People who travel and walk want to film from the air without carrying a case. They need a foldable camera quadcopter that goes into a small bag, opens by hand in a few seconds and flies from a phone or handset.

It is flown by beginners, outdoors in dry weather and light wind, and indoors. It must hold its place without satellite navigation. The pilot turns the camera in flight. At dusk, lamps at the nose show which way the aircraft points. It takes off and lands on flat, firm ground.

Beginners hit things. A damaged blade must be replaceable with a small screwdriver, and the battery must change without tools. Obstacle sensing is an option: the owner adds or removes it by hand. No wire may show or catch as the aircraft folds.

| Target | Limit |
|---|---|
| Take-off mass, with battery and obstacle sensing | below 250 g, the limit of the lightest class of aircraft |
| Packed, over everything that sticks out | 160 x 110 x 85 mm |
| Ready to fly, over the turning rotors | 400 x 360 x 85 mm |
| Flight time on one charge | at least 18 minutes |
| Full thrust with the battery nearly empty (3.4 V a cell) | at least 1.4 times the weight |
| Camera view | from straight ahead to straight down |
| Obstacle sensing | ahead, behind and to both sides |
| Charging | from a 5 V USB-C supply, within 4 hours |
| Volume | 100,000 a year |

**Design reasoning**

**What 250 g and 18 minutes ask for**

I plan for 208 g, so each rotor carries 0.208 × 9.81 / 4 = 0.51 N in hover. Flying about takes some 33 W on average. With a tenth of the charge left unused, 18 minutes need 33 × 0.3 / 0.9 = 11 Wh. One 3,000 mAh lithium polymer cell holds 3.7 × 3.0 = 11.1 Wh and weighs 52 g, a quarter of the aircraft.

At full throttle and the cell's nominal 3.7 V a rotor lifts 1.8 × 0.51 = 0.92 N. At 92.5 mm from the rear hinge this makes 85 N mm. A freshly charged cell adds up to a fifth for a short time.

**Packing 350 mm into 110**

| Choice | Taken | Rejected, and why |
|---|---|---|
| Rotor | 139 mm across | 110 mm: hover power rises by 139/110, and flight drops to about 14 minutes |
| Blades | each swings on its own pivot | rigid rotors: even turned lengthwise on the folded arms they span 229 mm |
| Folded arms | rear pair under the front pair | side by side: a second row of 19 mm motor cups makes about 138 mm |
| Supply | one cell | two in series: 8.4 V cannot be charged from 5 V without a step-up converter and balancing |

The front hinges sit at a height of 30.9 mm and the rear ones at 10 mm. The rear arms swing forward 118.7°, then the front arms swing back 120.5° above them. Folded, the rear blade screws pass 0.4 mm under the jaws of the front hinges. This is tight, and the hinge heights must be held. A lifted arm still touches: 0.15 mm of hinge play lets it rise by 0.15 / 13 × 92.5 = 1.1 mm, so the rear cups must sit lower.

The front legs hang from the front motor cups, so they stand 199 mm apart in use and fold away with the arms. Two pads under the tail complete the stance. A third pad, behind the camera, guards it when the aircraft is set down folded.

**Rotors that need no gears**

A 1503 outrunner of 3,500 rpm/V gives 2.7 mN m an ampere. Hover takes about 6,600 rpm and 5 mN m. At full throttle 3.6 A flows through 0.33 ohm of circuit, which leaves 3.7 − 1.2 = 2.5 V, or about 8,850 rpm and 10 mN m. Thrust is then (8,850/6,600)² = 1.8 times the weight. The same sum at 3.4 V gives 1.55. The pack delivers about 16 A, or 18 A when full, against the 30 A that the cell is rated for and the 20 A of its plug. Only for a tenth of a second, as the rotors speed up, does it reach 30 A.

Each blade turns on a shoulder screw. The shoulder is 4.1 mm long and the eye's seat 3.97 mm, so the blade floats by 0.13 mm. The tolerances add up to 0.095 mm, so the screw never clamps a dry blade. Humid air can swell PA6 by more than the 0.035 / 3.97 = 0.9 % left, so the blades need a nylon that takes up less water, such as PA12. The price is droop at rest: about 1.7 mm at the tip, and 2.9 mm at the loosest limits. A rear blade then just brushes its arm until the rotor turns. The arm's top must be lowered there.

**A hinge with wires through its middle**

Each arm ends in a ring, 13 mm across and 7.2 mm high, on an 8.4 mm journal. The lower shell carries half of this journal as a post. A disc screwed on top completes the journal's upper 3 mm and has a 3.2 mm hole with a side slit, so the three motor leads are laid in after their plug has passed. The 85 N mm tip the ring against disc and jaw, with about 85/12 = 7 N on each.

Two fingers of the disc snap into grooves in the ring, open and folded. They must resist the motor's reaction of 10 mN m, and about 30 / 4 × 2.7 = 20 mN m as the rotors speed up. I estimate 35 mN m to leave a groove, still to be tested. A finger bends by 0.85 mm as it passes, which strains it by up to 1.5 × 1.8 × 0.85 / 9.7² = 2.4 %. That is why the disc is acetal and the arm is not its own spring. In its groove a finger stays bent by 0.4 mm, so the test must cover creep in heat.

**The camera, close to the ground**

The head tilts 90° between two cheeks under the nose. A 1.7 g servo rides inside the head, and a fork on the left trunnion holds its horn. The leads leave through the hollow right one. They are laid in from behind, through a slot that would leave them in sight in the 1.2 mm gap beside the head. A glued filler closes this slot in both the trunnion and the cheek's inner wall. It is 3.6 mm high and the slot 3.8 mm at most, so (3.8 − 3.6) / 2 = 0.1 mm stays open above and below it. Even if all 12 g of the camera hung 15 mm off the axis, tilting would take 1.8 mN m; the servo gives 5 steadily and 15 at its peak. The chin is rounded about the tilt axis at 15.6 mm, and the axis is 17 mm up, so 1.4 mm of clearance remains at every angle. That suits firm ground, not grass. The rear blades also turn only about 22 mm up.

Only the lower lens is a camera; the upper two are dummies. A second camera in the belly watches the ground, and a barometer under foam helps to hold height.

**Battery and obstacle pod**

The cell has 1.4 mm of room to swell in a welded case that slides in from the tail. A sprung latch in the lid can be pressed 1.9 mm, enough for its 1.2 mm barb to clear the catch under the roof. The case carries its own fuse, protection, 1 A charger and USB-C socket. The socket faces forward, so the pack charges only when it is out.

Obstacle sensing is a pod on the roof. Four infrared emitters flash in turn and one receiver looks for the echo. A keyed snap plug guides its four pins.

**Pieces and how they are made**

At 100,000 a year every plastic shape is moulded. Shell walls are 1.2 mm, arm and battery walls 1.0 mm, and sides are drafted.

| Pieces | Material | Process | What it asks of the shape |
|---|---|---|---|
| Shells, nose panel, button, arms, covers, deck, battery case, camera housing, lead filler, pod housing | ABS | injection moulding | channels open below; slides only for vents, latch, snaps, pod eyes and bracket screws |
| Hinge discs | acetal | injection moulding | gate at the tail, so the fingers fill lengthwise |
| Blades | PA6, to be changed to PA12 or the like | injection moulding | edges 0.55 mm thick, so they fill |
| Lamp lenses, pod window and eyes | PC | injection moulding | opal, or black that passes infrared |
| Camera lenses | acrylic | injection moulding | polished tool |
| Vent meshes | stainless steel 304 | stamping | webs wider than the sheet |
| Blade screws | cold-heading steel | cold heading, rolled thread | round, stepped |
| Boards | FR4 | etched and reflowed | the main board's sockets reached from above |
| Foam pads | foam | die cutting | flat outlines |

Motors, servo, cell, cameras, video module, thermistors, connectors and the other screws are bought.

**Assembly from above, repair from below**

1. The button, belly camera, video module, lamps and main board go into the lower shell.
2. The arms arrive with motors and covers fitted. Each motor's plug is passed up through the arm's root, the arm drops on its post, and the disc follows with the leads laid in its slit.
3. Motor plugs are pressed in, and the battery deck is screwed over the board.
4. The camera arrives with its leads laid in and the filler glued behind them. It is screwed under the nose and the leads are plugged in.
5. The upper shell goes on, with eight screws from below. A loop in the pod's lead lets it lift off again.
6. The pod, blades and battery come last.

A blade comes off with one cross-head screw. Its thread is glued, so each spare needs a freshly coated screw.

**Check against the brief**

| Target | Verdict |
|---|---|
| Mass | met: 208 g planned, below 250 g |
| Packed size | met: about 145 x 100 x 76 mm, over blades and receiver, of 160 x 110 x 85 |
| Size in use | met: about 351 x 323 x 76 mm, of 400 x 360 x 85 |
| Flight time | to be tested: 11.1 × 0.9 / 33 = 0.30 h, with no margin; above 33 W the cell must grow |
| Thrust when nearly empty | to be tested: 1.55 calculated |
| Camera view | met: 90° |
| Obstacle sensing | four directions covered; range to be tested |
| Charging | to be tested: 3 hours at 1 A, plus the slow end of the charge |
| Holding position | to be tested, also in light wind |
| Opening by hand | to be timed; an arm takes at most 70 / 87 = 0.8 N at its motor |
| Phone or handset | Wi-Fi and 2.4 GHz radio on board; reach to be tested |
| Lamps at dusk | one each side of the nose; brightness to be tested |
| Tool-free battery and pod | battery met: 1.9 mm of press frees a 1.2 mm barb; the pod's pull is to be tested |
| No wire showing | met: the filler hides the camera's leads, but for 0.1 mm at its edges; none catches, as the motor leads run inside the hinges |
| Volume | the processes suit it; tools for 400,000 hinge discs a year and assembly time are to be worked out |

One more trade-off remains. The motors and vents are open, so rain gets in.

One hazard needs a guard of its own: the motor controllers stop a stalled motor, but they don't notice another part that runs hot in flight, which could start a fire. So the flight controller reads three temperature sensors: the thermistor on the cell, one on the main board and one in the video module. When one passes its limit, the aircraft lands and then switches itself off. A missing reading counts as too hot. The limits are still to be tested, and must be set before release.

With only plus and minus in the battery's plug, the cell's reading would stay in the pack. A third contact between them passes it on. The outer two are 5 mm apart and each blade is 0.8 mm thick, so 5/2 − 0.8 = 1.7 mm remains between neighbours.

design.py (build123d, millimetres) builds the pieces and their assembly, and ends with product, the parts list, where each made piece names the folder of its shop programs. Its other words: bodies: what moves as one, the first standing still; joins: how the copies of a body hold; joints: a tree, each at 0 in the pose drawn; after: joints that move first; holds_by: the pair that keeps a setting, or hand, or load; stops: copies that meet at the end of a range; followers: pushed along until they touch; cables: drawn only; order: each copy with the way it comes from, and how far; show: about six seconds of the product at work; comes_out: pulls right out; limbs: a latch, tab or flap that bends as part of its piece; yearly: how many are made in a year; spec: the ratings, loads, sizes and flows of such a product; drives: what moves each axis; tools: tool points with their payload; balances: it walks, flies, swims or balances; tolerances: datums, sizes and fits that matter, by piece. Part 1 of 3:

FILE: design.py
"""Folding brushless camera quadcopter. The nose points to -y, the aircraft's left side is +x."""

import math
from functools import cache

from build123d import *


# Mouldings
WALL = 1.2  # shells
THIN = 1.0  # arms and battery case
DRAFT = 1.0
CORE_DRAFT = 0.6  # ribs, bosses and bores
PLAY = 0.2  # between mouldings that move
SNUG = 0.1  # between mouldings that stay
LEAD_IN = 0.3

# Thread-forming screws: size -> pilot hole, clearance hole, counterbore, boss
SMALL, LARGE = 1.4, 1.7
PILOT = {SMALL: 1.1, LARGE: 1.35}
CLEAR = {SMALL: 1.6, LARGE: 1.9}
SINK = {SMALL: 3.0, LARGE: 3.5}
BOSS = {SMALL: 3.2, LARGE: 3.8}
TIP_ROOM = 0.6  # a pilot hole runs on past its screw

# Fuselage. A corner is (u, v) or (u, v, radius); a facet is (x, y, z, heading, rise) of its outward normal.
SIDE = 19.1  # half width at the waist
BELLY = 8
NOSE, CHIN, TAIL = -78.4, -50, 62
NOSE_FLOOR = 33.3
SEAM_NOSE, SEAM_WAIST, SEAM_TAIL = 40.4, 32.5, 18.3
SEAM = [(-100, SEAM_NOSE), (-16, SEAM_NOSE), (-11, SEAM_WAIST), (26, SEAM_WAIST), (29, SEAM_TAIL), (100, SEAM_TAIL)]
ROOF = [(-80.6, 20), (-77.8, 46.6, 7), (-55, 51.5, 100), (10, 55.9, 40), (50.5, 46.8, 10), (TAIL - 0.2, 27.5, 8), (TAIL + 0.3, 0), (0, 0)]
FLANK_FRONT = (17.8, -69.4, 48, 3.5, 25.5)
FLANK_REAR = (SIDE, 20, 38.4, -1.2, 31)
FLANK_BLEND = 80
NOSE_BEVEL = (18.8, NOSE, SEAM_NOSE, -35, 12)
SHOULDER = 33  # half width over the shoulders and the tail bulges
LAMP_AT, LAMP_HEADING, LAMP_BLEND = (21, -75, SEAM_NOSE), -60, 4
BROW, JOWL = (*LAMP_AT, LAMP_HEADING, 30), (*LAMP_AT, LAMP_HEADING, -4)
SHOULDER_FACETS = [BROW, (SHOULDER, -50, SEAM_NOSE, 0, 6), (SHOULDER, -31.5, SEAM_NOSE, 33, 15), (20, -40, 46, 0, 90), (23.8, -40, 46, -10, 78.5), (23.5, -33, 46, 32, 74)]
BULGE_PLAN = [(10, 28.3), (SHOULDER, 37.3, 4), (SHOULDER, 49, 4), (20.5, TAIL - 1), (10, TAIL - 1)]
BULGE_TOP = (SIDE, 45, 26, 0, 77)
BILGE = (18.8, 0, 16, 0, -35)
EDGE = 0.9  # radius of the styled edges
PANEL_PLAN = [(11.7, -42.3, 2.2), (13.6, -60, 80), (17.2, -80)]
PANEL_FOOT, PANEL_CORNER, PANEL_T = 41.5, 2.6, 1.1
PANEL_EDGE, BEZEL_W, BEZEL_DEPTH = 0.5, 1.2, 0.3  # a shallow step runs round the panel
PANEL_PEGS, PEG = [(9, -68), (5, -51)], 1.6
LAMP_OUTLINE = [(0.3, -3.2), (7.8, -4, 1), (9.2, -2.4, 1), (9.3, 1, 1), (7.6, 2.8, 1), (1.7, 3.5, 0.8), (0.2, 0)]
VENT_RIM = [(9.4, 47, 2), (14.3, 51.9, 2), (40, 47.1, 0.5), (38.4, 41.9, 0.5), (12, 42.1, 2)]
VENT_FLOOR = [(11, 46.3, 1.5), (15.6, 49.5, 1.5), (35.5, 45.9, 0.4), (34.8, 42.4, 0.4), (12.8, 42.5, 1.5)]
VENT_DEPTH = 1.7
MESH_OUTLINE = [(11.7, 46.2, 1.2), (15.8, 49, 1.2), (30.5, 46.4, 1.1), (30, 42.8, 1.1), (13.2, 42.9, 1.2)]
MESH_T, MESH_HOLE, MESH_PITCH = 0.3, 0.9, 1.6  # round holes
NOTCH_HALF, NOTCH_FRONT = 5.4, 34.4
SHELL_SCREWS = [(28, -62.5, 37.4), (8, -44.3, 30), (21.6, 36, SEAM_TAIL), (21, 56.4, SEAM_TAIL)]  # x, y, height where the bosses meet
SHELL_GRIP = 2.2  # under the heads of those screws
FEET, FOOT_D, FOOT_TOP = [(11.5, 53), (-11.5, 53), (0, -45)], 6.5, 14.5  # it stands on these when folded, and the front one guards the camera
BELLY_SLOTS = [2, 7, 12, 17, 22]
NOSE_SLOTS, NOSE_SLOT_W = [(1.6, -69.5, -63), (4.8, -69.5, -63), (13, -69.5, -61), (16, -69.5, -61)], 1.6  # x, y0, y1 of the air inlets for the video module
SCOOP_HALF, SCOOP_FRONT = 7, 54  # lets a fingertip under the battery's tail

# Arms, each in its own frame: origin on the hinge under the root, x along the arm, y toward the tail.
# A row is (x, y0, y1, z0, z1, chamfer at y0, chamfer at y1).
ARMS = {
    "front": dict(hinge=(26, -44, 30.9), heading=-32.5, fold=120.5, motor=(87, -1.6), cup=-1.1, disc=27.5, entry=0, screws=[(24, -4.1), (54, -3)],
                  rows=[(0, -6.4, 5, 0, 9.2, 0.3, 0.9), (15, -8.2, 5, 0, 9.2, 0.3, 0.9), (18, -8.2, 5, -1.2, 9.2, 0.3, 0.9),
                        (73.5, -6, 2.8, 0.4, 6.4, 0.3, 0.7), (77, -6.3, 3.1, 0.5, 6.2, 0.3, 0.7), (80.2, -7.8, 4.6, 0.6, 6.1, 0.3, 0.7)]),
    "rear": dict(hinge=(26, 45.5, 10), heading=27, fold=-118.7, motor=(92.4, 5.2), cup=-2.6, disc=0, entry=30, screws=[(31, 6.7), (60, 5.9)],
                 rows=[(-2.5, -0.5, 5.9, 0, 10.3, 2.8, 0.8), (6, -0.5, 10.8, 0, 10.3, 2.8, 0.8), (17.5, -0.5, 10.8, 0, 10.3, 2.8, 0.8), (24.5, -0.8, 10.8, -2.2, 10.3, 2.8, 0.8),
                       (79, 1, 9.3, -1.4, 6.7, 2.6, 0.8), (82.5, 0.7, 9.7, -1.3, 6.5, 2.2, 0.8), (85.6, -1, 11.4, -1.2, 6.3, 1.2, 0.8)]),
}
NECK_TOP, NECK_STEP = 8.3, 34.2  # the front arm's neck, and the x at which it rises outside the shoulder
CHEVRON, CHEVRON_HEADINGS = (16.7, 5.2, 8), (-129, 155)  # tip and flanks of the step that rises from the rear arm's neck
RING_D, BORE, RING_H = 13, 8.6, 7.2  # hollow arm root
JAW_T, JAW_GAP = 1.75, 0.05
NECK_CHANNEL = {"front": [(-3, -3.4, 2.5), (8, -5, 2.7), (15, -6.5, 3.4), (21.5, -7.4, 4.3)],  # x, y0, y1 of the channel between the neck's thick walls
                "rear": [(-3, 1.9, 4), (3.5, 1.9, 6), (7.5, 1.9, 8.5), (17.5, 1.3, 9), (26, -0.2, 10.2)]}
NECK_RELIEF = 4  # degrees; the folded rear arm stops on its cup, not on its neck
JAW_PLAN = [(18, -48.4), (30, -57.6, 1), (SHOULDER - 0.4, -52, 4), (SHOULDER + 0.6, -33, 5), (28, -29.6, 4), (18, -28.4)]
CUP_D, CUP_H, CUP_FLOOR, CUP_FLOOR_T = 19.2, 9, 6.7, 1.2
LEG_HEADING = -50  # from the front arm's direction
LEG_TOP, LEG_FOOT = (7, 2.55, 4.6), (5.9, 1.15, 3.2)  # distance from the motor's axis, half depth, half width
LEG_CORE, LEG_CORE_END = ((6.8, 1.5, 3.4), (6.2, 0.6, 2.4)), -20.5  # the same of its hollow
LEAD_WINDOW, LEAD_GATE = (4.6, 7.4, 3.6), (3.8, 3.2)  # radii and half width in the cup's floor, which pass the motor's plug; width and height in the root
HUB_D, HUB_H, HUB_SINK, HUB_THREAD, CUP_HUB_DROP = 4.6, 2.2, 1.2, 3, 0.8  # sunk screws of the arm covers

# Hinge disc with its two detent fingers. Screwed to the post and, by its tail, to the shell, it makes a fork with the jaw
DISC_T, DISC_R, DISC_NOSE, DISC_TAIL, DISC_GAP = 1.8, 6.7, 5.6, 10.3, 0.1
PAD_H, SPIGOT_H, POST_FLAT = 1.0, 3.2, 0.2  # under the disc: the pad on the post, and the spigot that makes the journal whole in front of the post's flat
FINGER_IN, FINGER_ROOT, FINGER_TIP, FINGER_SLIT = 4.6, -7.8, 3.4, 1.0
BUMP_R, BUMP_ANGLE, BUMP_H, BUMP_TIP = 5.6, 70, 0.95, 0.5
GROOVE_DEPTH, GROOVE_RAMP = 0.75, 52  # with the root on its jaw, a finger is bent 0.4 in its groove and 0.85 outside
DISC_SCREWS, DISC_THREAD = [(-1.7, 1.85), (-1.7, -1.85), (-8.5, 0)], 4.2
WIRE_HOLE_X, WIRE_HOLE, WIRE_SLIT = 1.6, 3.2, 1.4

# 1503 outrunner, from the floor of its cup
BELL_D, BELL_FOOT, BELL_TOP, BELL_PLATE = 17.2, 2.8, 9.2, 2.5
STATOR_D, STATOR_H, STATOR_Z, SLOTS, POLES = 15, 3, 2.8, 9, 12
SHAFT, TUBE_D, BEARING_D, BEARING_H, BASE_T = 1.5, 5, 4, 2, 1.8  # 681X bearings
MOTOR_PCD, MOTOR_CLOCK = 10.6, LEG_HEADING + 60  # three M1.6
ROTOR_ANGLES = {"FL": 54.2, "FR": 137.6, "RL": 127.2, "RR": 53.7}

# Blade, from the top of its eye. A row is (distance from the pivot, leading y, z, trailing y, z, thickness).
PIVOT_R, EYE_D, EYE_H = 4.75, 6.3, 5.3
BLADE_ROWS = [(1.2, 2.5, -1.3, -2.5, -2.1, 1.6), (6, 4.3, -1, -5.1, -3.4, 1.4), (11, 5.5, -0.8, -7.7, -4.7, 1.25), (17, 6, -0.9, -9.7, -5.7, 1.15), (25, 5.7, -1.4, -11, -6.2, 1.05),
              (35, 4.8, -2.2, -11.3, -6.2, 1), (46, 3.4, -3, -10.5, -5.9, 0.95), (56, 1.9, -3.8, -8.7, -5.5, 0.85), (64.5, 0.3, -4.3, -5.9, -5.2, 0.75)]
CAMBER, BLADE_EDGE = 0.05, 0.55  # the edges keep a land that the melt fills
PIN_HEAD, PIN_HEAD_H, PIN_SHOULDER, PIN_THREAD = 4.2, 1.3, 2.6, 2  # shoulder screw M2
PIN_CROSS, PIN_CROSS_DEPTH, PIN_RUN_OUT = 2.4, 0.9, 0.4
EYE_FLOAT = 0.13  # between the bell and the screw's head, which holds a resting blade's tip up, clear of the rear arm
EYE_BAND, SHOULDER_BAND = 0.04, 0.055  # plus or minus, on the two lengths that set this float, so that the screw never clamps a blade

# Camera
TILT_Y, TILT_Z = -68.3, 17
HEAD_OUTLINE = [(4.8, 3.3), (13, 6), (16, 11.5), (16, 23), (11.7, 30.5)]
HEAD_BACK, HEAD_SWING = -53.6, 15.6
EYE_FACET, CHIN_FACET = (0, -82.3, 17.6, -73, 5), (0, -82.2, 17, -90, -19)
HEAD_FACETS = [EYE_FACET, (0, -81.5, 27, -99, 42), (8.1, -80.2, 14.7, -46, -23), (11.5, -77.8, 30.2, -8, 30)]
EYE_PANEL = [(1, 18.2), (7.9, 15.9), (14.5, 22.7), (11, 29), (1, 26.2)]
CHIN_PLAN, CHIN_PANEL = [(4.5, 3.4), (7.6, 12.4), (0, 16.9)], [(4, 5.3), (6.3, 12.1), (0, 15.7)]
LENSES, LENS_D, LENS_T = [(7.2, 22.6), (0, 9.6)], 8.2, 1.1  # the upper pair are dummies
WINDOW_R = (10.2, 9.8)  # outer and inner face
SHIELD_PLAN = [(0, -80), (8.3, -77.6), (9.1, TILT_Y + 1)]
SHIELD_TOP, SHIELD_BEVEL = 32.6, 0.9
HEAD_SCREW = (6.5, 24.5)
CHEEK_IN, CHEEK_RIM, CHEEK_OUT, CHEEK_R, CHEEK_BACK, CHEEK_FOOT = 17.2, 24, 25.3, 8, -62, 9.6
POST_FRONT, POST_BACK, POST_FOOT = -63.6, -55, 20.9
BRACKET_SCREW = (20.7, -61.6)
TRUNNION_D, TRUNNION_SLOT, TRUNNION_END, COLLAR_D = 6.4, 3.6, 13.9, 8.4
SERVO, SERVO_TOP = (15.6, 13.5, 6.2), 8.6  # a case without lugs, held between ribs
SERVO_RIB_X = 5.6
SPLINE_H, HORN_T, HORN_W, HORN_L = 2.4, 1.8, 4.6, 5.6  # the servo's stock horn, which a fork on the left trunnion holds
MODULE, MODULE_FRONT = (8, 4.2, 8), -75.2

# Infrared pod
POD_FRONT, POD_REAR, POD_FOOT, POD_SEAM, POD_TOP = -43, -11, 58.5, 61.2, 72.1
POD_SIDES = [(11, POD_FRONT, POD_SEAM, -4), (12.4, -23, POD_SEAM, 11)]
POD_ROOF = [(POD_FRONT - 2, 50), (POD_FRONT - 2, 70.5), (-23.5, POD_TOP + 0.4, 70), (POD_REAR + 2, 70.1), (POD_REAR + 2, 50)]
POD_EAVES, POD_BLEND = [(7.5, POD_FRONT, 70.7, -11, 41.5), (9.2, -24, 72, 6, 41)], 30
POD_Y, KNOB_D, KNOB_H = -27.5, 4.8, 4.2  # the knob is the head of the infrared receiver
KNOB_FLANGE, KNOB_PITCH = (5.8, 1), 1.9
POD_WINDOW, POD_BEVEL = (7.1, 68.5), 0.6  # half width and top; the bevel of its frame
POD_EYE_D, POD_EYE_Y, POD_EYE_Z = 4, -23.5, 64.4
STALK, STALK_SEAT, PLUG, PLUG_H = (9.4, 14), 54, (7, 11.6), 7.6
SNAP_W, SNAP_BEAD, SNAP_Z = 4, 0.55, 48.4  # a finger in each side of the plug catches under the well's wall
POD_SCREWS = [-36.6, -17.2]
POD_KEY = 2  # width of the slot that lets the plug in one way round
BAFFLE = 7.4  # keeps the emitters' light from the receiver
POD_BOARD_Z, SMALL_BOARD_T = 62, 0.8
HEADER_PINS, HEADER_PITCH, POD_SOCKET = 4, 2, (2.4, 8.4, 4.4)
WELL_FOOT, PIN_TIP = STALK_SEAT - PLUG_H - 0.4, STALK_SEAT - PLUG_H + 0.7  # the pins end inside the plug, which is 4.6 deep in its well when they meet the socket
DOCK_SCREW, DOCK_LEAD_Y = (6.8, -25.5), -36.4  # the socket's board under the well

# Battery pack and its deck
PACK_HALF, PACK_FRONT, PACK_FOOT, PACK_SEAM, PACK_TOP = 16, -27, 21.9, 26.2, 38.8  # leaves the cell 1.4 to swell
CELL, CELL_FRONT = (29, 66, 13), -11.6
CELL_LEADS, CELL_LEAD_Y = (-0.3, 12.2), -15.3  # x of the plus and the minus lead
PACK_BOARD, PACK_BOARD_Z = (29, 12.6), 24.1
USB_X, CONTACT_X, CONTACT_PITCH, CONTACT_Z = -8.4, 2.2, 5, 27
LATCH_HALF, LATCH_DISH, LATCH_T, LATCH_FRONT = NOTCH_HALF - 0.4, 2.4, 1.8, NOTCH_FRONT + 0.7
LATCH_ROOT, LATCH_TRAVEL, HOOK_T, HOOK_NOSE = 51.5, 1.9, 1.5, 29.4
BARB_H, BARB_RAKE = 1.2, 10  # the hook lies almost level with the leaf's root, and its barb is raked, so that a pull cannot lift it out
CATCH_Y, CATCH_Z = 32.6, PACK_TOP + LATCH_TRAVEL + HOOK_T + PLAY
THUMB_RIDGE = [(46.9, 44.2), (47.2, 46.1), (48.1, 45.9), (49.6, 42.8)]
PULL_LIP = (12, 1.4, 2.4)  # under the tail, in the shell's scoop
PACK_SLOTS_X, PACK_SLOTS = 8.4, [-20.2, -17.7, -15.2]  # over and under the charger and the protection switches
CHARGE_LAMP_X, CHARGE_LAMP_D = 12.5, 1.6
THERMISTOR, THERMISTOR_AT, THERMISTOR_HOLES = (2, 0.5, 4), (-11, 30), [(-13.5, -17.8), (-13.5, -18.9)]  # on the cell's end, behind the charger
DECK_FOOT, DECK_TOP, DECK_REAR = 20.6, 29.5, 59.5
GUIDE_RIBS, RAIL_X, RAIL_FRONT = [-4, 21], 14.5, -23  # two rails run from the tail's opening over the pack

# Boards and electrics
BOARD_Z, BOARD_T, BOARD_HALF, BOARD_FRONT, BOARD_REAR = 14.5, 1.0, 15.5, -41, 52.4
BOARD_SCREWS, FRONT_SCREWS = [(11.8, 4), (4.8, 49.3)], [(12.2, -32.4)]  # the first hold the deck too
PLUG_Y = PACK_FRONT - 2.4
BAROMETER_AT = (-9, 11.4)
BOARD_THERMISTOR, BOARD_THERMISTOR_AT = (1.6, 0.8, 0.8), (0, -19)  # by the main switch
BUTTON_Y, BUTTON_D, BUTTON_GAP, SWITCH_H, SWITCH_TRAVEL = 40, 6, 0.35, 2.5, 0.25
FLOW_Y = -12
LAMP_BOARD, LAMP_BOARD_Y, LAMP_BOARD_Z, LAMP_SCREW_X, LAMP_SOCKET_X = (42, 8), -67.6, 38, 9.5, -4.2
VIDEO, VIDEO_Y, VIDEO_CAN_X = (26, 12, 3), -56, 5.5
VIDEO_SOCKETS = [(-10.6, -3), (-10.6, 3), (-5.4, 3)]  # front camera, flow camera, main board
HEAT_SINK, FINS = (14, 14, 6), 7
MOTOR_SOCKET, MOTOR_PITCH, PHASE_D = (6.7, 5.8, 1.8), 1.7, 1.1  # Hirose DF65 with AWG 24
SH_DEPTH, SH_H, SH_MATED = 2.9, 4.3, 6.3  # JST SH, pitch 1


# Features that many pieces share

def slope(degrees):
    return math.tan(math.radians(degrees))


def polar(radius, degrees):
    return radius * math.cos(math.radians(degrees)), radius * math.sin(math.radians(degrees))


def facet(x, y, z, heading, rise):
    across, up = polar(1, rise)
    return Plane((x, y, z), x_dir=(*polar(1, heading + 90), 0), z_dir=(*polar(across, heading), up))


def twinned(facets):
    """Facets of the left side, and the same on the right."""
    return [*facets, *((-x, y, z, 180 - heading, rise) for x, y, z, heading, rise in facets)]


def mirrored(corners):
    """An outline from its left half."""
    return [*corners, *((-u, *rest) for u, *rest in reversed(corners) if u)]


def pairs(places):
    return [(side * x, *rest) for x, *rest in places for side in (1, -1)]


def both(solid):
    return [solid, solid.mirror(Plane.YZ)]


def outline(corners, inset=0):
    """A flat face through the corners, each rounded by its radius."""
    points = [c[:2] for c in corners]
    clockwise = sum(a[0] * b[1] - a[1] * b[0] for a, b in zip(points, points[1:] + points[:1])) < 0
    with BuildSketch() as sketch:
        Polygon(*(points[::-1] if clockwise else points), align=None)
        for u, v, radius in (c for c in corners if len(c) > 2 and c[2]):
            fillet(sketch.vertices().sort_by_distance((u, v, 0))[0], radius)
        if inset:
            offset(amount=-inset, kind=Kind.INTERSECTION)
    return sketch.face()


def prism(shape, start, end, lean=0, plane=Plane.XY):
    """Corners or a face, extruded from start to end across the plane, and narrowing by the draft angle lean."""
    face = plane.offset(start) * (shape if isinstance(shape, Face) else outline(shape))
    way = plane.z_dir * math.copysign(1, end - start)
    with BuildPart() as part:
        extrude(face, amount=abs(end - start), dir=way)
        if lean:
            draft([f for f in part.faces() if abs(f.normal_at().dot(way)) < 0.01], Plane(face.center(), z_dir=way), lean)
    return part.solid()


def across(shape, x0, x1, lean=0):
    return prism(shape, x0, x1, lean, Plane.YZ)


def lengthwise(shape, y0, y1, lean=0):
    return prism(shape, -y0, -y1, lean, Plane.XZ)


def oblong(u0, u1, v0, v1, radius=0):
    return [(u0, v0, radius), (u1, v0, radius), (u1, v1, radius), (u0, v1, radius)]


def centred(u, v, width, length, radius=0):
    return oblong(u - width / 2, u + width / 2, v - length / 2, v + length / 2, radius)


def block(x0, x1, y0, y1, z0, z1, lean=0, radius=0):
    return prism(oblong(x0, x1, y0, y1, radius), z0, z1, lean)


def peg(u, v, start, end, d, lean=0, plane=Plane.XY):
    """A round peg or hole that is d across at its end, and wider by the draft toward its start."""
    root = Plane(plane.from_local_coords((u, v, start)), x_dir=plane.x_dir, z_dir=plane.z_dir * math.copysign(1, end - start))
    length = abs(end - start)
    return Solid.make_cone(d / 2 + length * slope(lean), d / 2, length, root) if lean else Solid.make_cylinder(d / 2, length, root)


def peg_y(x, z, y0, y1, d, lean=0):
    return peg(x, z, -y0, -y1, d, lean, Plane.XZ)


def peg_x(y, z, x0, x1, d, lean=0):
    return peg(y, z, x0, x1, d, lean, Plane.YZ)


def faceted(facets, inset=0, stock=None):
    """What is left of the stock behind all the facets."""
    with BuildPart() as part:
        add(stock or block(-150, 150, -150, 150, -50, 120))
        for plane in facets:
            split(bisect_by=facet(*plane).offset(-inset), keep=Keep.BOTTOM)
    return part.solid()


def on_facet(plane, x=None, y=None, z=None):
    """The point of a facet that has the two given coordinates."""
    face, known = facet(*plane), (x, y, z)
    rest = face.z_dir.dot(face.origin - Vector(*(k or 0 for k in known)))
    return Vector(*(rest / n if k is None else k for k, n in zip(known, face.z_dir)))


def edges_near(part, *points):
    return [part.edges().sort_by_distance(point)[0] for point in points]


def edges_above(part, z):
    """The creases of a body that lie wholly above z."""
    return [edge for edge in part.edges() if edge.bounding_box().min.Z > z]


# The skin of the fuselage; with an inset, the room inside it

@cache
def roof(inset=0):
    return across(outline(ROOF, inset), -40, 40)


@cache
def below_seam(lift=0):
    return across([*((y, z + lift) for y, z in SEAM), (100, -40), (-100, -40)], -80, 80)


@cache
def hull(inset=0):
    waist = faceted([(SIDE, 0, SEAM_WAIST, 180, -DRAFT), (0, -60, 0, -90, 0)], -inset)
    flank = faceted([(*f[:3], f[3] + 180, -f[4]) for f in (FLANK_FRONT, FLANK_REAR)], -inset, block(-20, 60, -100, 100, 5, 65))
    flank = flank.fillet(FLANK_BLEND + inset, edges_near(flank, (15, 3, 45)))
    with BuildPart() as part:
        add(roof(inset) & block(-50, 50, -90, 90, 12, 90))
        add(both(flank), mode=Mode.SUBTRACT)
        if not inset:
            back = [f for f in part.faces() if abs(f.normal_at().X) < 0.001 and f.normal_at().Z > -0.1]
            fillet([e for f in back for e in f.edges() if abs(e.center().X) > 5], EDGE)
        add(both(waist), mode=Mode.SUBTRACT)
        for plane in twinned([NOSE_BEVEL]):
            split(bisect_by=facet(*plane).offset(-inset), keep=Keep.BOTTOM)
    return part.solid()


@cache
def shoulder(inset=0):
    with BuildPart() as part:
        add(faceted(SHOULDER_FACETS[:3], inset, prism([(18.6 - 2 * inset, -90), (60, -90), (60, 10), (11 - 2 * inset, 10), (18.6 - 2 * inset, -66)], SEAM_NOSE - 3, 47.5)))
        fillet(edges_near(part, (SHOULDER, -68, SEAM_NOSE)), 6 - inset)
        fillet(edges_near(part, (SHOULDER, -31.5, SEAM_NOSE)), 3 - inset)
        for plane in SHOULDER_FACETS[3:]:
            split(bisect_by=facet(*plane).offset(-inset), keep=Keep.BOTTOM)
        if not inset:
            rim = [f for f in part.faces() if 0.05 < f.normal_at().Z < 0.6]
            fillet([e for f in rim for e in f.edges() if e.bounding_box().min.Z > SEAM_NOSE], EDGE)
        split(bisect_by=Plane.XY.offset(SEAM_NOSE - inset), keep=Keep.TOP)
        if inset:
            split(bisect_by=facet(0, SEAM[1][0] - inset, SEAM_NOSE, 90, DRAFT), keep=Keep.BOTTOM)
        else:  # under the shoulder's tip the side is drafted the other way
            add(faceted([(SIDE, 0, SEAM_WAIST, 0, -CORE_DRAFT), (*SHOULDER_FACETS[2][:4], CORE_DRAFT)], stock=block(SIDE - 1.5, 30, SEAM[1][0] - 1, 0, SEAM_WAIST, SEAM_NOSE)))
    return part.solid()


@cache
def bulge(inset=0):
    with BuildPart() as part:
        add(faceted([BULGE_TOP], inset, prism(outline(BULGE_PLAN, inset), SEAM_TAIL - inset, 30, 2)))
        if not inset:
            fillet([e for e in edges_above(part, SEAM_TAIL + 1) if e.center().X > 12], EDGE)
    return part.solid()


@cache
def upper_skin(inset=0):
    with BuildPart() as part:
        add(hull(inset))
        add(both(shoulder(inset)) + both(bulge(inset)))
    return part.solid()


def hinge_frame(end):
    return Location(ARMS[end]["hinge"], ARMS[end]["heading"])


def disc_frame(end):
    """On the hinge's axis at the underside of the disc, with x toward its wire slot."""
    x, y, z = ARMS[end]["hinge"]
    return Location((x, y, z + RING_H + DISC_GAP), ARMS[end]["disc"])


def in_plan(frame, *points):
    return [tuple((frame * Location((x, y, 0))).position)[:2] for x, y in points]


def stop_line(end, gap):
    """Two points of the wall that the open arm's neck comes to rest on."""
    side, sign = (1, -1) if end == "front" else (2, 1)
    a, b = (Vector(row[0], row[side] + sign * gap) for row in ARMS[end]["rows"][:2])
    return in_plan(hinge_frame(end), *(tuple(a + (b - a) * k)[:2] for k in (0 if end == "rear" else -0.3, 2)))


def stop_facet():
    (x0, y0), (x1, y1) = stop_line("front", -0.3)
    return x0, y0, NOSE_FLOOR, math.degrees(math.atan2(y1 - y0, x1 - x0)) + 90, -CORE_DRAFT


@cache
def keel(inset=0):
    return faceted([*twinned([(SIDE, 0, SEAM_WAIST, 0, -DRAFT), BILGE]), (0, 0, BELLY, 0, -90), (0, CHIN, NOSE_FLOOR, -90, -2), (0, CHIN + 0.5, 15, -90, -35),
                    (0, TAIL, PACK_FOOT, 90, -DRAFT)], inset, block(-40, 40, -90, 90, 0, 44))


def tail_room(inset):
    """Cores out the bulges beside the keel."""
    return both(faceted([(SIDE - inset, 0, SEAM_WAIST, 0, -DRAFT)], stock=prism(outline(BULGE_PLAN, inset), SEAM_TAIL + 1, BELLY + inset, DRAFT)))


@cache
def nose_tray(inset=0):
    with BuildPart() as part:
        add(faceted([JOWL, (SHOULDER, -50, SEAM_NOSE, 0, -2)], inset, block(0, 60, -90, CHIN + 3, 30, 44)))
        fillet(edges_near(part, (SHOULDER, -68, SEAM_NOSE)), 6 - inset)
        tip = faceted([(*NOSE_BEVEL[:4], -4)], inset, block(0, 60, -90, -73, 30, 44))
        add(tip & block(0, 22 - inset, -90, 0, 30, 44))
        for plane in ((0, NOSE, SEAM_NOSE, -90, -4), (0, 0, NOSE_FLOOR, 0, -90), (0, -70, NOSE_FLOOR, -90, -70), (0, NOSE, 38.8, -90, -32)):
            split(bisect_by=facet(*plane).offset(-inset), keep=Keep.BOTTOM)
        split(bisect_by=facet(*stop_facet()).offset(-1.5 * inset), keep=Keep.BOTTOM)
        mirror(about=Plane.YZ)
    return part.solid()


@cache
def hinge_pocket(end):
    """The room that an arm's root swings in."""
    x, y, z = ARMS[end]["hinge"]
    inner, outer = stop_line(end, SNUG)
    if end == "front":
        wall = x - RING_D / 2 - PLAY - 0.05
        inner = (wall, inner[1] + (outer[1] - inner[1]) * (wall - inner[0]) / (outer[0] - inner[0]))
        plan = [inner, outer, (60, outer[1]), (60, -20), (wall, -20)]
    else:
        folded = x + ARMS[end]["rows"][0][1] - SNUG
        plan = [(folded - (y - 20) * slope(NECK_RELIEF), 20), (60, 20), (60, 70), outer, inner, (folded, y)]
    with BuildPart() as part:
        add(prism(plan, z - JAW_GAP, z + 14, -CORE_DRAFT))
        add(peg(x, y, z + 14, z - JAW_GAP, RING_D + 2 * PLAY, CORE_DRAFT))
    return part.solid()


@cache
def lower_skin():
    jaw = ARMS["front"]["hinge"][2] - JAW_GAP - JAW_T
    with BuildPart() as part:
        add([keel(), nose_tray()])
        add(both(prism(BULGE_PLAN, SEAM_TAIL, BELLY, DRAFT)))
        add(both(prism(JAW_PLAN, NOSE_FLOOR + 0.5, jaw, DRAFT)))
        add(both(hinge_pocket("front")) + both(hinge_pocket("rear")), mode=Mode.SUBTRACT)
    return part.solid()


# Fuselage

def lamp_plane():
    """Square to the lamp, with x along the shoulder's front and y up."""
    return facet(*LAMP_AT, LAMP_HEADING, 0)


@cache
def lamp_window(grown=0):
    return prism(outline(LAMP_OUTLINE, -grown), -4.6, 3, plane=lamp_plane())


@cache
def panel_layer(outer, inner, grown):
    """The nose panel's share of the roof, between two depths."""
    with BuildPart() as part:
        add(prism(outline(mirrored(PANEL_PLAN), -grown), 30, 60) & roof(outer))
        add(lengthwise(outline(oblong(-PANEL_PLAN[-1][0] + 0.55, PANEL_PLAN[-1][0] - 0.55, PANEL_FOOT, 70, PANEL_CORNER), -grown), -90, 0), mode=Mode.INTERSECT)
        add(roof(inner), mode=Mode.SUBTRACT)
    return part.solid()


def roof_height(y, inset=0):
    return max(point.Z for point, _ in roof(inset).find_intersection_points(Axis((0, y, 0), (0, 0, 1))))


def flank_corners(corners, depth):
    """Corners seen from the side, in the plane that lies at a depth under the rear flank."""
    plane = facet(*FLANK_REAR).offset(-depth)
    return [(*tuple(plane.to_local_coords(on_facet(FLANK_REAR, y=y, z=z) - Vector(depth / plane.z_dir.X, 0, 0)))[:2], radius) for y, z, radius in corners]


def vent_face(corners, depth):
    return facet(*FLANK_REAR).offset(-depth) * outline(flank_corners(corners, depth))


@cache
def vent_recess():
    with BuildPart() as part:
        loft([vent_face(VENT_FLOOR, VENT_DEPTH), vent_face(VENT_RIM, -0.15)], ruled=True)
    return part.solid()


@cache
def vent_opening():
    return across(outline(MESH_OUTLINE, 0.7), 8.5, 16)


@cache
def tail_opening():
    """For the battery and, up into the roof, for its latch."""
    half = PACK_HALF + 0.3
    with BuildPart() as part:
        add(block(-half - 0.2, half + 0.2, 50, 70, 10, PACK_TOP + 0.3, CORE_DRAFT))
        add(prism(oblong(-NOTCH_HALF - 0.2, NOTCH_HALF + 0.2, NOTCH_FRONT - 0.2, 70, 0.8), PACK_TOP - 1, 60, CORE_DRAFT))
    return part.solid()


@cache
def upper_room():
    """The inside of the upper shell, less the pads behind the nose panel and the vents."""
    floor = facet(*FLANK_REAR).offset(-VENT_DEPTH - WALL)
    pad = faceted([(*floor.origin, FLANK_REAR[3] + 180, -FLANK_REAR[4]), (0, 8.6, 42, -90, -12), (0, 39.5, 42, 90, -12), (14.5, 0, 41.2, 180, -70)], stock=block(3, 22, 0, 50, 38, 60))
    with BuildPart() as part:
        add(upper_skin(WALL))
        add(block(-17.6, 17.6, -90, -41, 30, 60, -CORE_DRAFT) - roof(WALL + PANEL_T), mode=Mode.SUBTRACT)
        add(both(pad), mode=Mode.SUBTRACT)
    return part.solid()


def pod_pad():
    return prism(centred(0, POD_Y, *STALK, 2), STALK_SEAT - WALL - 0.3, STALK_SEAT, DRAFT)


def pod_key(grown=0):
    front = POD_Y - PLUG[1] / 2
    return block(-POD_KEY / 2 - grown, POD_KEY / 2 + grown, front - 1, front + 0.9 + 2 * grown, WELL_FOOT - 1, STALK_SEAT)


def pod_well():
    return prism(centred(0, POD_Y, PLUG[0] + 0.2, PLUG[1] + 0.2, 1), STALK_SEAT + 2, WELL_FOOT - 0.5, CORE_DRAFT) - pod_key()


def snap_windows():
    return block(-PLUG[0] / 2 - 1.5, PLUG[0] / 2 + 1.5, POD_Y - SNAP_W / 2 - 0.3, POD_Y + SNAP_W / 2 + 0.3, WELL_FOOT - 1, SNAP_Z)


def battery_catch():
    """A wall across the roof, in front of the latch."""
    rake = BARB_H * slope(BARB_RAKE)
    return across([(CATCH_Y, CATCH_Z), (NOTCH_FRONT - 0.4, CATCH_Z), (NOTCH_FRONT - 0.2, 56), (CATCH_Y + rake - 0.15, 56), (CATCH_Y + rake, CATCH_Z + BARB_H)], -14, 14)


def make_upper_shell():
    ribs = [lengthwise([(RAIL_X, 50), (RAIL_X, PACK_TOP + 0.8), (PACK_HALF + 0.4, PACK_TOP + 0.8), (PACK_HALF + 0.5, DECK_TOP + 1), (SIDE - WALL - 0.3, DECK_TOP + 1),
                        (SIDE - WALL - SNUG, SEAM_WAIST), (SIDE, SEAM_WAIST), (SIDE, 50)], y - 1, y + 1) & block(0, 30, y - 0.85, y + 0.85, 55, 25, CORE_DRAFT) for y in GUIDE_RIBS]
    with BuildPart() as fittings:  # bosses, guide ribs and rails, the pod's well and the battery's catch
        add([peg(x, y, 56, z, BOSS[LARGE], CORE_DRAFT) for x, y, z in pairs(SHELL_SCREWS)])
        add([half for rib in ribs for half in both(rib)])
        add(both(block(RAIL_X - 0.7, RAIL_X + 0.7, RAIL_FRONT, TAIL, 50, PACK_TOP + 0.3, CORE_DRAFT)))
        add(prism(centred(0, POD_Y, PLUG[0] + 2.5, PLUG[1] + 2.5, 2.1), STALK_SEAT, WELL_FOOT, CORE_DRAFT) - snap_windows())
        add([peg(x, y, 56, WELL_FOOT, BOSS[SMALL], CORE_DRAFT) for x, y in pairs([DOCK_SCREW])])
        add([block(x / 2, x, y - 0.6, y + 0.6, 56, SNAP_Z + 0.5, CORE_DRAFT) for x, y in pairs([DOCK_SCREW])])
        add(battery_catch())
        add([peg(x, y, 56, roof_height(y) - 4.4, PEG + 1.9, CORE_DRAFT) for x, y in pairs(PANEL_PEGS)])
        add(upper_skin(0.5).fuse(block(-30.5, 30.5, -66, -58, 30, 41)), mode=Mode.INTERSECT)
    with BuildPart() as shell:
        add(upper_skin())
        add([upper_room(), below_seam()], mode=Mode.SUBTRACT)
        add([*fittings.solids(), pod_pad()])
        add([panel_layer(-1, PANEL_T, 0.25), panel_layer(-1, BEZEL_DEPTH, BEZEL_W), tail_opening(), pod_well(), *both(lamp_window(SNUG)), *both(vent_recess()), *both(vent_opening())], mode=Mode.SUBTRACT)
        add([peg(x, y, WELL_FOOT - 1, WELL_FOOT + 4, PILOT[SMALL]) for x, y in pairs([DOCK_SCREW])], mode=Mode.SUBTRACT)
        add(both(prism(disc_plan(SNUG), 0, DISC_T + BUMP_H + PLAY).moved(disc_frame("rear"))), mode=Mode.SUBTRACT)  # room for the detent fingers
        add([peg(x, y, 56, 40, PEG) for x, y in pairs(PANEL_PEGS)], mode=Mode.SUBTRACT)
        add([peg(x, y, z - 1, z + 4.5, PILOT[LARGE]) for x, y, z in pairs(SHELL_SCREWS)], mode=Mode.SUBTRACT)
    return shell.part


def disc_plan(grown=0):
    """The hinge disc: a round nose toward the arm, the fingers' tips beside it, and a square tail."""
    half = DISC_R + grown
    with BuildSketch() as plan:
        Circle(half)
        add(outline(oblong(FINGER_TIP + grown, 10, -10, 10)), mode=Mode.SUBTRACT)
        Circle(DISC_NOSE + grown)
        add(outline([(0, -half), (0, half), (-DISC_TAIL - grown, half, 1), (-DISC_TAIL - grown, -half, 1)]))
    return plan.face()


def hinge_post():
    """In the disc's frame: a journal with two screw holes. Above its foot it is open toward the arm, for the leads and the disc's spigot."""
    foot, top = -RING_H - DISC_GAP - JAW_GAP, -PAD_H
    with BuildPart() as post:
        add(peg(0, 0, foot - 0.5, top, BORE - PLAY - 0.05, CORE_DRAFT))
        chamfer(post.edges().sort_by(Axis.Z)[-1], LEAD_IN)
        add(block(POST_FLAT - 0.05, 8, -8, 8, top + 1, foot + 1.2, CORE_DRAFT), mode=Mode.SUBTRACT)
        fillet(edges_near(post, (POST_FLAT, 0, foot + 1.2)), 0.6)
        add([peg(x, y, top + 1, top - DISC_THREAD, PILOT[SMALL]) for x, y in DISC_SCREWS[:2]], mode=Mode.SUBTRACT)
    return post.solid()


def tail_boss(end):
    """Stands in the shell's wall, under the tail of a hinge disc."""
    frame = disc_frame(end)
    (x, y), = in_plan(frame, DISC_SCREWS[2])
    return peg(x, y, BELLY, frame.position.Z, BOSS[SMALL], CORE_DRAFT) & lower_skin()


def shell_counterbores():
    return [peg(x, y, 0, z - SHELL_GRIP, SINK[LARGE], CORE_DRAFT) for x, y, z in pairs(SHELL_SCREWS)]


def belly_openings():
    return [peg(0, FLOW_Y, 0, BELLY + WALL + 0.2, 5.4), peg(0, BUTTON_Y, 0, BELLY + WALL + 0.2, BUTTON_D + 2 * PLAY),
            *(prism(centred(0, y, 16, 1.8, 0.85), 0, BELLY + WALL + 0.2) for y in BELLY_SLOTS),
            *(prism(centred(x, (y0 + y1) / 2, NOSE_SLOT_W, y1 - y0, 0.7), NOSE_FLOOR - 1, NOSE_FLOOR + WALL + 0.2) for x, y0, y1 in pairs(NOSE_SLOTS))]


def scoop(grown=0):
    return block(-SCOOP_HALF - grown, SCOOP_HALF + grown, SCOOP_FRONT - grown, TAIL + 10, BELLY - 1, PACK_FOOT + 1, DRAFT, 3 + grown)


def foot(x, y):
    with BuildPart() as part:
        add(peg(x, y, FOOT_TOP, 0, FOOT_D - 1.6, 5))
        fillet(part.edges().sort_by(Axis.Z)[0], 1)
    return part.solid()


@cache
def lower_room():
    with BuildPart() as part:
        add([keel(WALL), nose_tray(WALL), *tail_room(WALL)])
        add([peg(x, y, FOOT_TOP, WALL + 0.2, FOOT_D - 3.8, 5) for x, y in FEET])
        add(scoop(WALL), mode=Mode.SUBTRACT)
    return part.solid()


def make_lower_shell():
    floor, tray = BELLY + WALL, NOSE_FLOOR + WALL
    lamp_stop = block(6.5, 9.1, 2.65, 3.95, NOSE_FLOOR, SEAM_NOSE - 1.2, CORE_DRAFT).moved(Location((*LAMP_AT[:2], 0), LAMP_HEADING + 90)) & nose_tray(0.5)
    with BuildPart() as fittings:  # bosses and the frame of the downward camera
        add([peg(x, y, BELLY, z, SINK[LARGE] + 2, CORE_DRAFT) for x, y, z in pairs(SHELL_SCREWS[:2])])
        add([peg(x, y, BELLY, z, SINK[LARGE] + 2.2, CORE_DRAFT) for x, y, z in pairs(SHELL_SCREWS[2:])])
        add([peg(x, y, BELLY, BOARD_Z, BOSS[LARGE], CORE_DRAFT) for x, y in pairs(BOARD_SCREWS + FRONT_SCREWS)])
        add([peg(x, y, NOSE_FLOOR, LAMP_BOARD_Z, BOSS[SMALL], CORE_DRAFT) for x, y in pairs([(LAMP_SCREW_X, LAMP_BOARD_Y)])])
        add(prism(centred(0, FLOW_Y, MODULE[0] + 2.8, MODULE[2] + 2.8, 1), BELLY, floor + 2.6) - prism(centred(0, FLOW_Y, MODULE[0] + PLAY, MODULE[2] + PLAY), 0, 20))
        add(keel(0.5).fuse(nose_tray(0.5), *tail_room(0.5)), mode=Mode.INTERSECT)
    with BuildPart() as shell:
        add(lower_skin() & below_seam())
        add(block(-PACK_HALF - 0.3, PACK_HALF + 0.3, SCOOP_FRONT - 3, 70, SEAM_TAIL - 1, PACK_FOOT - PLAY, CORE_DRAFT) & keel())
        add([foot(x, y) for x, y in FEET])
        add([lower_room(), scoop()], mode=Mode.SUBTRACT)
        add([*fittings.solids(), *both(lamp_stop)])
        for end in ARMS:
            add(both(prism(disc_plan(PLAY), 8, -SNUG, CORE_DRAFT).moved(disc_frame(end))), mode=Mode.SUBTRACT)
            add(both(hinge_post().moved(disc_frame(end))) + both(tail_boss(end)))
            add(both(peg(*DISC_SCREWS[2], 1, -DISC_THREAD - TIP_ROOM, PILOT[SMALL]).moved(disc_frame(end))), mode=Mode.SUBTRACT)
        add([*shell_counterbores(), *belly_openings(), *both(lamp_window(SNUG) - nose_tray(WALL + 0.3))], mode=Mode.SUBTRACT)
        add([peg(x, y, z - SHELL_GRIP - 1, z + 1, CLEAR[LARGE]) for x, y, z in pairs(SHELL_SCREWS)], mode=Mode.SUBTRACT)
        add([peg(x, y, BOARD_Z + 1, floor + 0.4, PILOT[LARGE] - 0.05, CORE_DRAFT) for x, y in pairs(BOARD_SCREWS + FRONT_SCREWS)], mode=Mode.SUBTRACT)
        add([peg(x, y, LAMP_BOARD_Z + 1, tray - 0.25, PILOT[SMALL]) for x, y in pairs([(LAMP_SCREW_X, LAMP_BOARD_Y)])], mode=Mode.SUBTRACT)
        add([peg(x, y, NOSE_FLOOR - 1, tray + 1, CLEAR[LARGE]) for x, y in pairs([BRACKET_SCREW])], mode=Mode.SUBTRACT)
        add(prism(centred(-BRACKET_SCREW[0], POST_BACK - 2.2, 5.2, 3.4, 0.5), NOSE_FLOOR - 1, tray + 1), mode=Mode.SUBTRACT)  # passes the plugs of the camera leads
    return shell.part


def make_nose_panel():
    with BuildPart() as panel:
        add(panel_layer(-0.15, PANEL_T, 0))
        sunk = roof(PANEL_T / 2)
        fillet([e for e in panel.edges() if sunk.distance_to(e) > PANEL_T / 2 and abs(e.center().X) > 1], PANEL_EDGE)
        add([peg(x, y, roof_height(y) - 0.7, roof_height(y) - 4, PEG - SNUG) for x, y in pairs(PANEL_PEGS)])
    return panel.part


def lamp_glass():
    with BuildPart() as part:
        add(faceted([BROW, JOWL], -0.35, prism(oblong(-2, 12, -6, 6), -6, 5, plane=lamp_plane())))
        fillet(edges_near(part, lamp_plane().from_local_coords((5, 0, 0.4))), LAMP_BLEND)
        add(lamp_window(), mode=Mode.INTERSECT)
    return part.solid()


def make_left_lamp_lens():
    """Looks along +z."""
    catch = faceted([JOWL], WALL + 0.15, prism(oblong(5, 10.1, -2.4, -0.3), -2.6, 0, plane=lamp_plane()))  # behind the wall
    with BuildPart() as lens:
        with Locations(Location(lamp_plane()).inverse()):
            add(lamp_glass())
            add(faceted([BROW, JOWL], 2.3), mode=Mode.SUBTRACT)
            add(catch)
    return lens.part


def make_right_lamp_lens():
    with BuildPart() as lens:
        mirror(make_left_lamp_lens(), about=Plane.YZ)
    return lens.part


def mesh_plane():
    return facet(*FLANK_REAR).offset(-VENT_DEPTH)


def mesh_outline():
    return outline(flank_corners(MESH_OUTLINE, VENT_DEPTH))


def mesh_holes():
    """Staggered rows that keep a web to the rim."""
    rim = mesh_outline()
    box, rise = rim.bounding_box(), MESH_PITCH * math.sqrt(3) / 2
    grid = [(box.min.X + (k + row % 2 / 2) * MESH_PITCH, box.min.Y + 1 + row * rise) for row in range(6) for k in range(14)]
    return [p for p in grid if rim.is_inside((*p, 0)) and rim.outer_wire().distance_to((*p, 0)) > MESH_HOLE / 2 + 0.45]


def make_vent_mesh():
    with BuildPart() as mesh:
        with BuildSketch():
            add(mesh_outline())
            with Locations(*mesh_holes()):
                Circle(MESH_HOLE / 2, mode=Mode.SUBTRACT)
        extrude(amount=MESH_T, dir=(0, 0, 1))
    return mesh.part


def make_power_button():
    floor = BELLY + WALL
    with BuildPart() as button:
        add([peg(0, 0, floor, BELLY - 0.8, BUTTON_D), peg(0, 0, floor, floor + 1.2, BUTTON_D + 2.4), peg(0, 0, floor + 1.2, BOARD_Z - SWITCH_H - BUTTON_GAP, 2.2)])
        fillet(button.edges().sort_by(Axis.Z)[0], 0.4)
    return button.part


# Arms

def arm_section(x, y0, y1, z0, z1, front, rear, inset=0):
    """Across the arm; with an inset, across its channel, which is open below."""
    lean, bevel = (z1 - z0) * slope(1.5), 0.4 * inset
    z0, z1, y0, y1 = z0 - 3 * inset, z1 - inset, y0 + inset, y1 - inset
    front, rear = max(front - bevel, 0.3), max(rear - bevel, 0.3)
    return Plane.YZ.offset(x) * outline([(y0, z0), (y1, z0), (y1 - lean, z1 - rear), (y1 - lean - 0.8 * rear, z1), (y0 + lean + 0.6 * front, z1), (y0 + lean, z1 - front)])


@cache
def beam(end, inset=0):
    with BuildPart() as part:
        loft([arm_section(*row, inset) for row in ARMS[end]["rows"]], ruled=True)
        if end == "front":
            step = [(-100, NECK_TOP - inset), (NECK_STEP + inset, NECK_TOP - inset), (NECK_STEP + inset + 6, NECK_TOP - inset + 4), (-100, NECK_TOP - inset + 4)]
            add(lengthwise(step, -80, 0).moved(Location((0, 0, ARMS[end]["hinge"][2]))).moved(hinge_frame(end).inverse()), mode=Mode.SUBTRACT)
        else:
            add(block(-10, 30, -20, 20, CHEVRON[2] - inset, 20) - faceted([(*CHEVRON, heading, 45) for heading in CHEVRON_HEADINGS], inset), mode=Mode.SUBTRACT)
        add([peg(0, 0, RING_H - inset, 20, 2 * (DISC_R + 0.5 + inset)), block(-10, 4.6 + inset, -20, 20, RING_H - inset, 20)], mode=Mode.SUBTRACT)  # seat of the disc
    return part.solid()


def underside(end, x):
    rows = ARMS[end]["rows"]
    a, b = next(((a, b) for a, b in zip(rows, rows[1:]) if x <= b[0]), rows[-2:])
    return a[3] + (b[3] - a[3]) * (min(x, b[0]) - a[0]) / (b[0] - a[0])


def under_arm(end, lift=0):
    """All that lies below the arm's lower edge."""
    rows = ARMS[end]["rows"]
    return lengthwise([(-30, lift), *((row[0], row[3] + lift) for row in rows[1:]), (130, rows[-1][3] + lift), (130, -60), (-30, -60)], -40, 40)


def cup_frame(end):
    return Location((*ARMS[end]["motor"], ARMS[end]["cup"]))


def motor_screws():
    return [polar(MOTOR_PCD / 2, MOTOR_CLOCK + 120 * k) for k in range(3)]


def leg_loft(top, foot, z0, z1):
    with BuildPart() as part:
        for (reach, depth, width), z in ((top, z0), (foot, z1)):
            with BuildSketch(Plane.XY.offset(z).rotated((0, 0, LEG_HEADING))):
                with Locations((reach, 0)):
                    Ellipse(depth, width)
        loft(ruled=True)
    return part.solid()


def leg_core():
    """In the cup's frame: cores the leg out from above."""
    return leg_loft(*LEG_CORE, CUP_FLOOR + 0.2, LEG_CORE_END)


def cup_recess():
    return peg(0, 0, CUP_H + 1, CUP_FLOOR, CUP_D - 2 * THIN - 0.4, DRAFT)


def neck_walls(end, grown=0):
    rows = NECK_CHANNEL[end]
    sides = [[(rows[0][0], far), *((row[0], row[k]) for row in rows), (rows[-1][0], far)] for k, far in ((1, -20), (2, 20))]
    return [prism(outline(corners, -grown), 10, -3, CORE_DRAFT) for corners in sides]


@cache
def arm_room(end):
    arm, floor = ARMS[end], CUP_FLOOR - CUP_FLOOR_T
    with BuildPart() as part:
        add(beam(end, THIN))
        add([*neck_walls(end), peg(0, 0, 12, -4, RING_D - 0.6, CORE_DRAFT), peg(*arm["motor"], arm["cup"] + floor, 20, CUP_D - 0.4)], mode=Mode.SUBTRACT)
        add(peg(0, 0, -5, floor, CUP_D - 2 * THIN - 0.2, DRAFT).moved(cup_frame(end)))
        add(block(2, RING_D / 2 + 1, -LEAD_GATE[0] / 2, LEAD_GATE[0] / 2, -3, LEAD_GATE[1], DRAFT).moved(Location((0, 0, 0), arm["entry"])))
    return part.solid()

def cover_screws(end):
    arm = ARMS[end]
    x, y = arm["motor"]
    return [*((u, v, underside(end, u)) for u, v in arm["screws"]), (x, y, underside(end, x) - CUP_HUB_DROP)]


def detent_grooves(end):
    """Where the disc's two bumps lie on the root, open and folded."""
    arm, root = ARMS[end], RING_H - GROOVE_DEPTH
    groove = across([(0, root), *pairs([(1 / slope(GROOVE_RAMP), root + 1)])], BORE / 2 - 0.5, RING_D / 2 + 0.3)
    return [groove.moved(Location((0, 0, 0), arm["disc"] - arm["heading"] - fold + side * BUMP_ANGLE)) for fold in (0, arm["fold"]) for side in (1, -1)]


def build_arm(end):
    arm, floor = ARMS[end], CUP_FLOOR - CUP_FLOOR_T
    with BuildPart() as cup:
        add(peg(0, 0, 0, CUP_H, CUP_D - 0.2, DRAFT))
        fillet(cup.edges().sort_by(Axis.Z)[-1], 0.4)
    with BuildPart() as part:
        add([beam(end), peg(0, 0, 0, RING_H, RING_D - 0.2, CORE_DRAFT), cup.solid().moved(cup_frame(end))])
        add([arm_room(end), cup_recess().moved(cup_frame(end)), peg(0, 0, -1, RING_H + 1, BORE, CORE_DRAFT), *detent_grooves(end)], mode=Mode.SUBTRACT)
        add(peg(0, 0, -0.1, LEAD_IN, BORE + SNUG, 45), mode=Mode.SUBTRACT)
        for x, y, z in cover_screws(end):
            in_cup = (x, y) == arm["motor"]
            boss = peg(x, y, arm["cup"] + floor + 0.3 if in_cup else 20, z + HUB_H, BOSS[SMALL], CORE_DRAFT)
            add(boss if in_cup else boss & beam(end, 0.5))
            add(peg(x, y, z, arm["cup"] + CUP_H if in_cup else z + HUB_H + HUB_THREAD + TIP_ROOM, PILOT[SMALL]), mode=Mode.SUBTRACT)
        if end == "front":
            stump = block(LEG_TOP[0] - 2.5, CUP_D / 2, -LEG_TOP[2] - 0.15, LEG_TOP[2] + 0.15, floor + 0.3, 0, CORE_DRAFT, 2).moved(Location((0, 0, 0), LEG_HEADING)) & peg(0, 0, -1, 9, CUP_D - 1)
            add([solid.moved(cup_frame(end)) for solid in (stump, leg_loft(LEG_TOP, LEG_FOOT, 0, -arm["hinge"][2] - arm["cup"]))])
            add(leg_core().moved(cup_frame(end)), mode=Mode.SUBTRACT)
        with Locations(cup_frame(end)):
            add([peg(x, y, floor - 0.1, CUP_FLOOR + 1, 1.8) for x, y in motor_screws()], mode=Mode.SUBTRACT)
            add(prism(oblong(*LEAD_WINDOW[:2], -LEAD_WINDOW[2], LEAD_WINDOW[2], 0.8), floor - 0.1, CUP_FLOOR + 1).moved(Location((0, 0, 0), MOTOR_CLOCK + 180)), mode=Mode.SUBTRACT)
    return part.part


def build_cover(end):
    arm = ARMS[end]  # closes the channel from below
    plan = [(row[0], row[1] + THIN + PLAY + 0.05) for row in arm["rows"]] + [(row[0], row[2] - THIN - PLAY - 0.05) for row in reversed(arm["rows"])]
    with BuildPart() as cover:
        with BuildSketch(Plane.XY.offset(-5)):
            add(outline(plan))
            Circle(RING_D / 2 + SNUG, mode=Mode.SUBTRACT)
            with Locations(arm["motor"]):
                Circle(CUP_D / 2 - THIN - 0.25)
                if end == "front":
                    with Locations(Location((*polar(LEG_TOP[0] + 2.3, LEG_HEADING), 0), LEG_HEADING)):
                        RectangleRounded(10, 2 * LEG_TOP[2] + 0.7, 2, mode=Mode.SUBTRACT)
        extrude(amount=15)
        add(neck_walls(end, PLAY), mode=Mode.SUBTRACT)
        footprint = cover.solid()
        add(under_arm(end, WALL), mode=Mode.INTERSECT)
        add([peg(x, y, z - 1, z + HUB_H, HUB_D + 0.3) & footprint for x, y, z in cover_screws(end)])
        add(under_arm(end), mode=Mode.SUBTRACT)
        add([peg(x, y, z - 1, z + HUB_SINK, SINK[SMALL]) for x, y, z in cover_screws(end)], mode=Mode.SUBTRACT)
        add([peg(x, y, z, z + 3, CLEAR[SMALL]) for x, y, z in cover_screws(end)], mode=Mode.SUBTRACT)
    return cover.part


def other_hand(left):
    with BuildPart() as right:
        mirror(left, about=Plane.XZ)
    return right.part


@cache
def make_front_left_arm():
    return build_arm("front")


def make_front_right_arm():
    return other_hand(make_front_left_arm())


@cache
def make_rear_left_arm():
    return build_arm("rear")


def make_rear_right_arm():
    return other_hand(make_rear_left_arm())


@cache
def make_front_left_cover():
    return build_cover("front")


def make_front_right_cover():
    return other_hand(make_front_left_cover())


@cache
def make_rear_left_cover():
    return build_cover("rear")


def make_rear_right_cover():
    return other_hand(make_rear_left_cover())


def detent_bump(side):
    """A rounded ridge under a finger's tip, along the radius."""
    apex = BUMP_H + BUMP_TIP / math.cos(math.radians(GROOVE_RAMP + 6)) - BUMP_TIP
    half = (apex + 0.1) / slope(GROOVE_RAMP + 6)
    return across([(-half, 0.1), (0, -apex, BUMP_TIP), (half, 0.1)], BUMP_R - 1.5, BUMP_R + 0.8).moved(Location((0, 0, 0), side * BUMP_ANGLE))


def make_hinge_disc():
    hub, journal = FINGER_IN - FINGER_SLIT, BORE - PLAY
    with BuildPart() as spigot:
        add(peg(0, 0, 0, -SPIGOT_H, journal))
        chamfer(spigot.edges().sort_by(Axis.Z)[0], LEAD_IN)
        add(block(-8, POST_FLAT + 0.05, -8, 8, -PAD_H, -8), mode=Mode.SUBTRACT)
        add(block(-8, 8, -hub, hub, -8, 1), mode=Mode.INTERSECT)
    with BuildPart() as disc:
        add(prism(disc_plan(), 0, DISC_T))
        add([detent_bump(side) & prism(disc_plan(), -2, 1) for side in (1, -1)])
        for side in (1, -1):
            add(prism(oblong(FINGER_ROOT, 10, *sorted((side * hub, side * FINGER_IN)), 0.45), -2, 3), mode=Mode.SUBTRACT)
        add(spigot.solid())
        add([peg(x, y, -2, 3, CLEAR[SMALL]) for x, y in DISC_SCREWS], mode=Mode.SUBTRACT)
        add([peg(WIRE_HOLE_X, 0, -4, 3, WIRE_HOLE), block(WIRE_HOLE_X, 10, -WIRE_SLIT / 2, WIRE_SLIT / 2, -4, 3)], mode=Mode.SUBTRACT)  # the leads are laid in through the slit
    return disc.part


# Rotors

def blade_line(row, share, side=0):
    """A point of the camber line, or of the upper (1) or lower (-1) face, at a share of the chord. Blade A leads toward -y."""
    x, lead_y, lead_z, trail_y, trail_z, thick = row
    chord, arch = lead_y - trail_y, 4 * share * (1 - share)
    return x, -(lead_y - chord * share), lead_z + (trail_z - lead_z) * share + CAMBER * chord * arch + side * (BLADE_EDGE + (thick - BLADE_EDGE) * arch) / 2


def blade_section(row):
    shares = (0, 0.25, 0.5, 0.75, 1)
    with BuildLine() as line:
        upper = Spline(*(blade_line(row, k, 1) for k in shares))
        lower = Spline(*(blade_line(row, k, -1) for k in shares))
        Line(upper @ 0, lower @ 0)
        Line(upper @ 1, lower @ 1)
    return Face(line.wire())


@cache
def make_blade_a():
    with BuildPart() as blade:
        loft([blade_section(row) for row in BLADE_ROWS])
        with BuildSketch(Plane.XZ):
            Polygon((0, 0), (EYE_D / 2 - 0.4, 0), (EYE_D / 2, -0.4), (EYE_D / 2, -3.1), (2.7, -3.3), (2.6, -EYE_H), (0, -EYE_H), align=None)
        revolve(axis=Axis.Z)
        add([peg(0, 0, 1, SNUG - PIN_HEAD_H - EYE_FLOAT, PIN_HEAD + 0.3), peg(0, 0, 1, -EYE_H - 1, PIN_SHOULDER + 0.15)], mode=Mode.SUBTRACT)
    return blade.part


def make_blade_b():
    return other_hand(make_blade_a())


def cross_recess(size):
    arm, web = size / 2, size / 9
    return [(x * a, y * b) for x, y in ((1, 1), (-1, 1), (-1, -1), (1, -1)) for a, b in ((arm, web), (web, web), (web, arm))[::x * y]]


def pin_profile(thread):
    """Radius and height of the blade screw, from the face of its shoulder."""
    top = EYE_H + SNUG
    return [(0, top), (PIN_HEAD / 2 - 0.3, top), (PIN_HEAD / 2, top - 0.3), (PIN_HEAD / 2, top - PIN_HEAD_H), (PIN_SHOULDER / 2, top - PIN_HEAD_H), (PIN_SHOULDER / 2, 0),
            (thread / 2, 0), (thread / 2, -BELL_PLATE), (0, -BELL_PLATE)]


def make_blade_screw():
    with BuildPart() as screw:
        with BuildSketch(Plane.XZ):
            Polygon(*pin_profile(PIN_THREAD), align=None)
        revolve(axis=Axis.Z)
        add(prism(cross_recess(PIN_CROSS), EYE_H + 1, EYE_H + SNUG - PIN_CROSS_DEPTH), mode=Mode.SUBTRACT)
    return screw.part
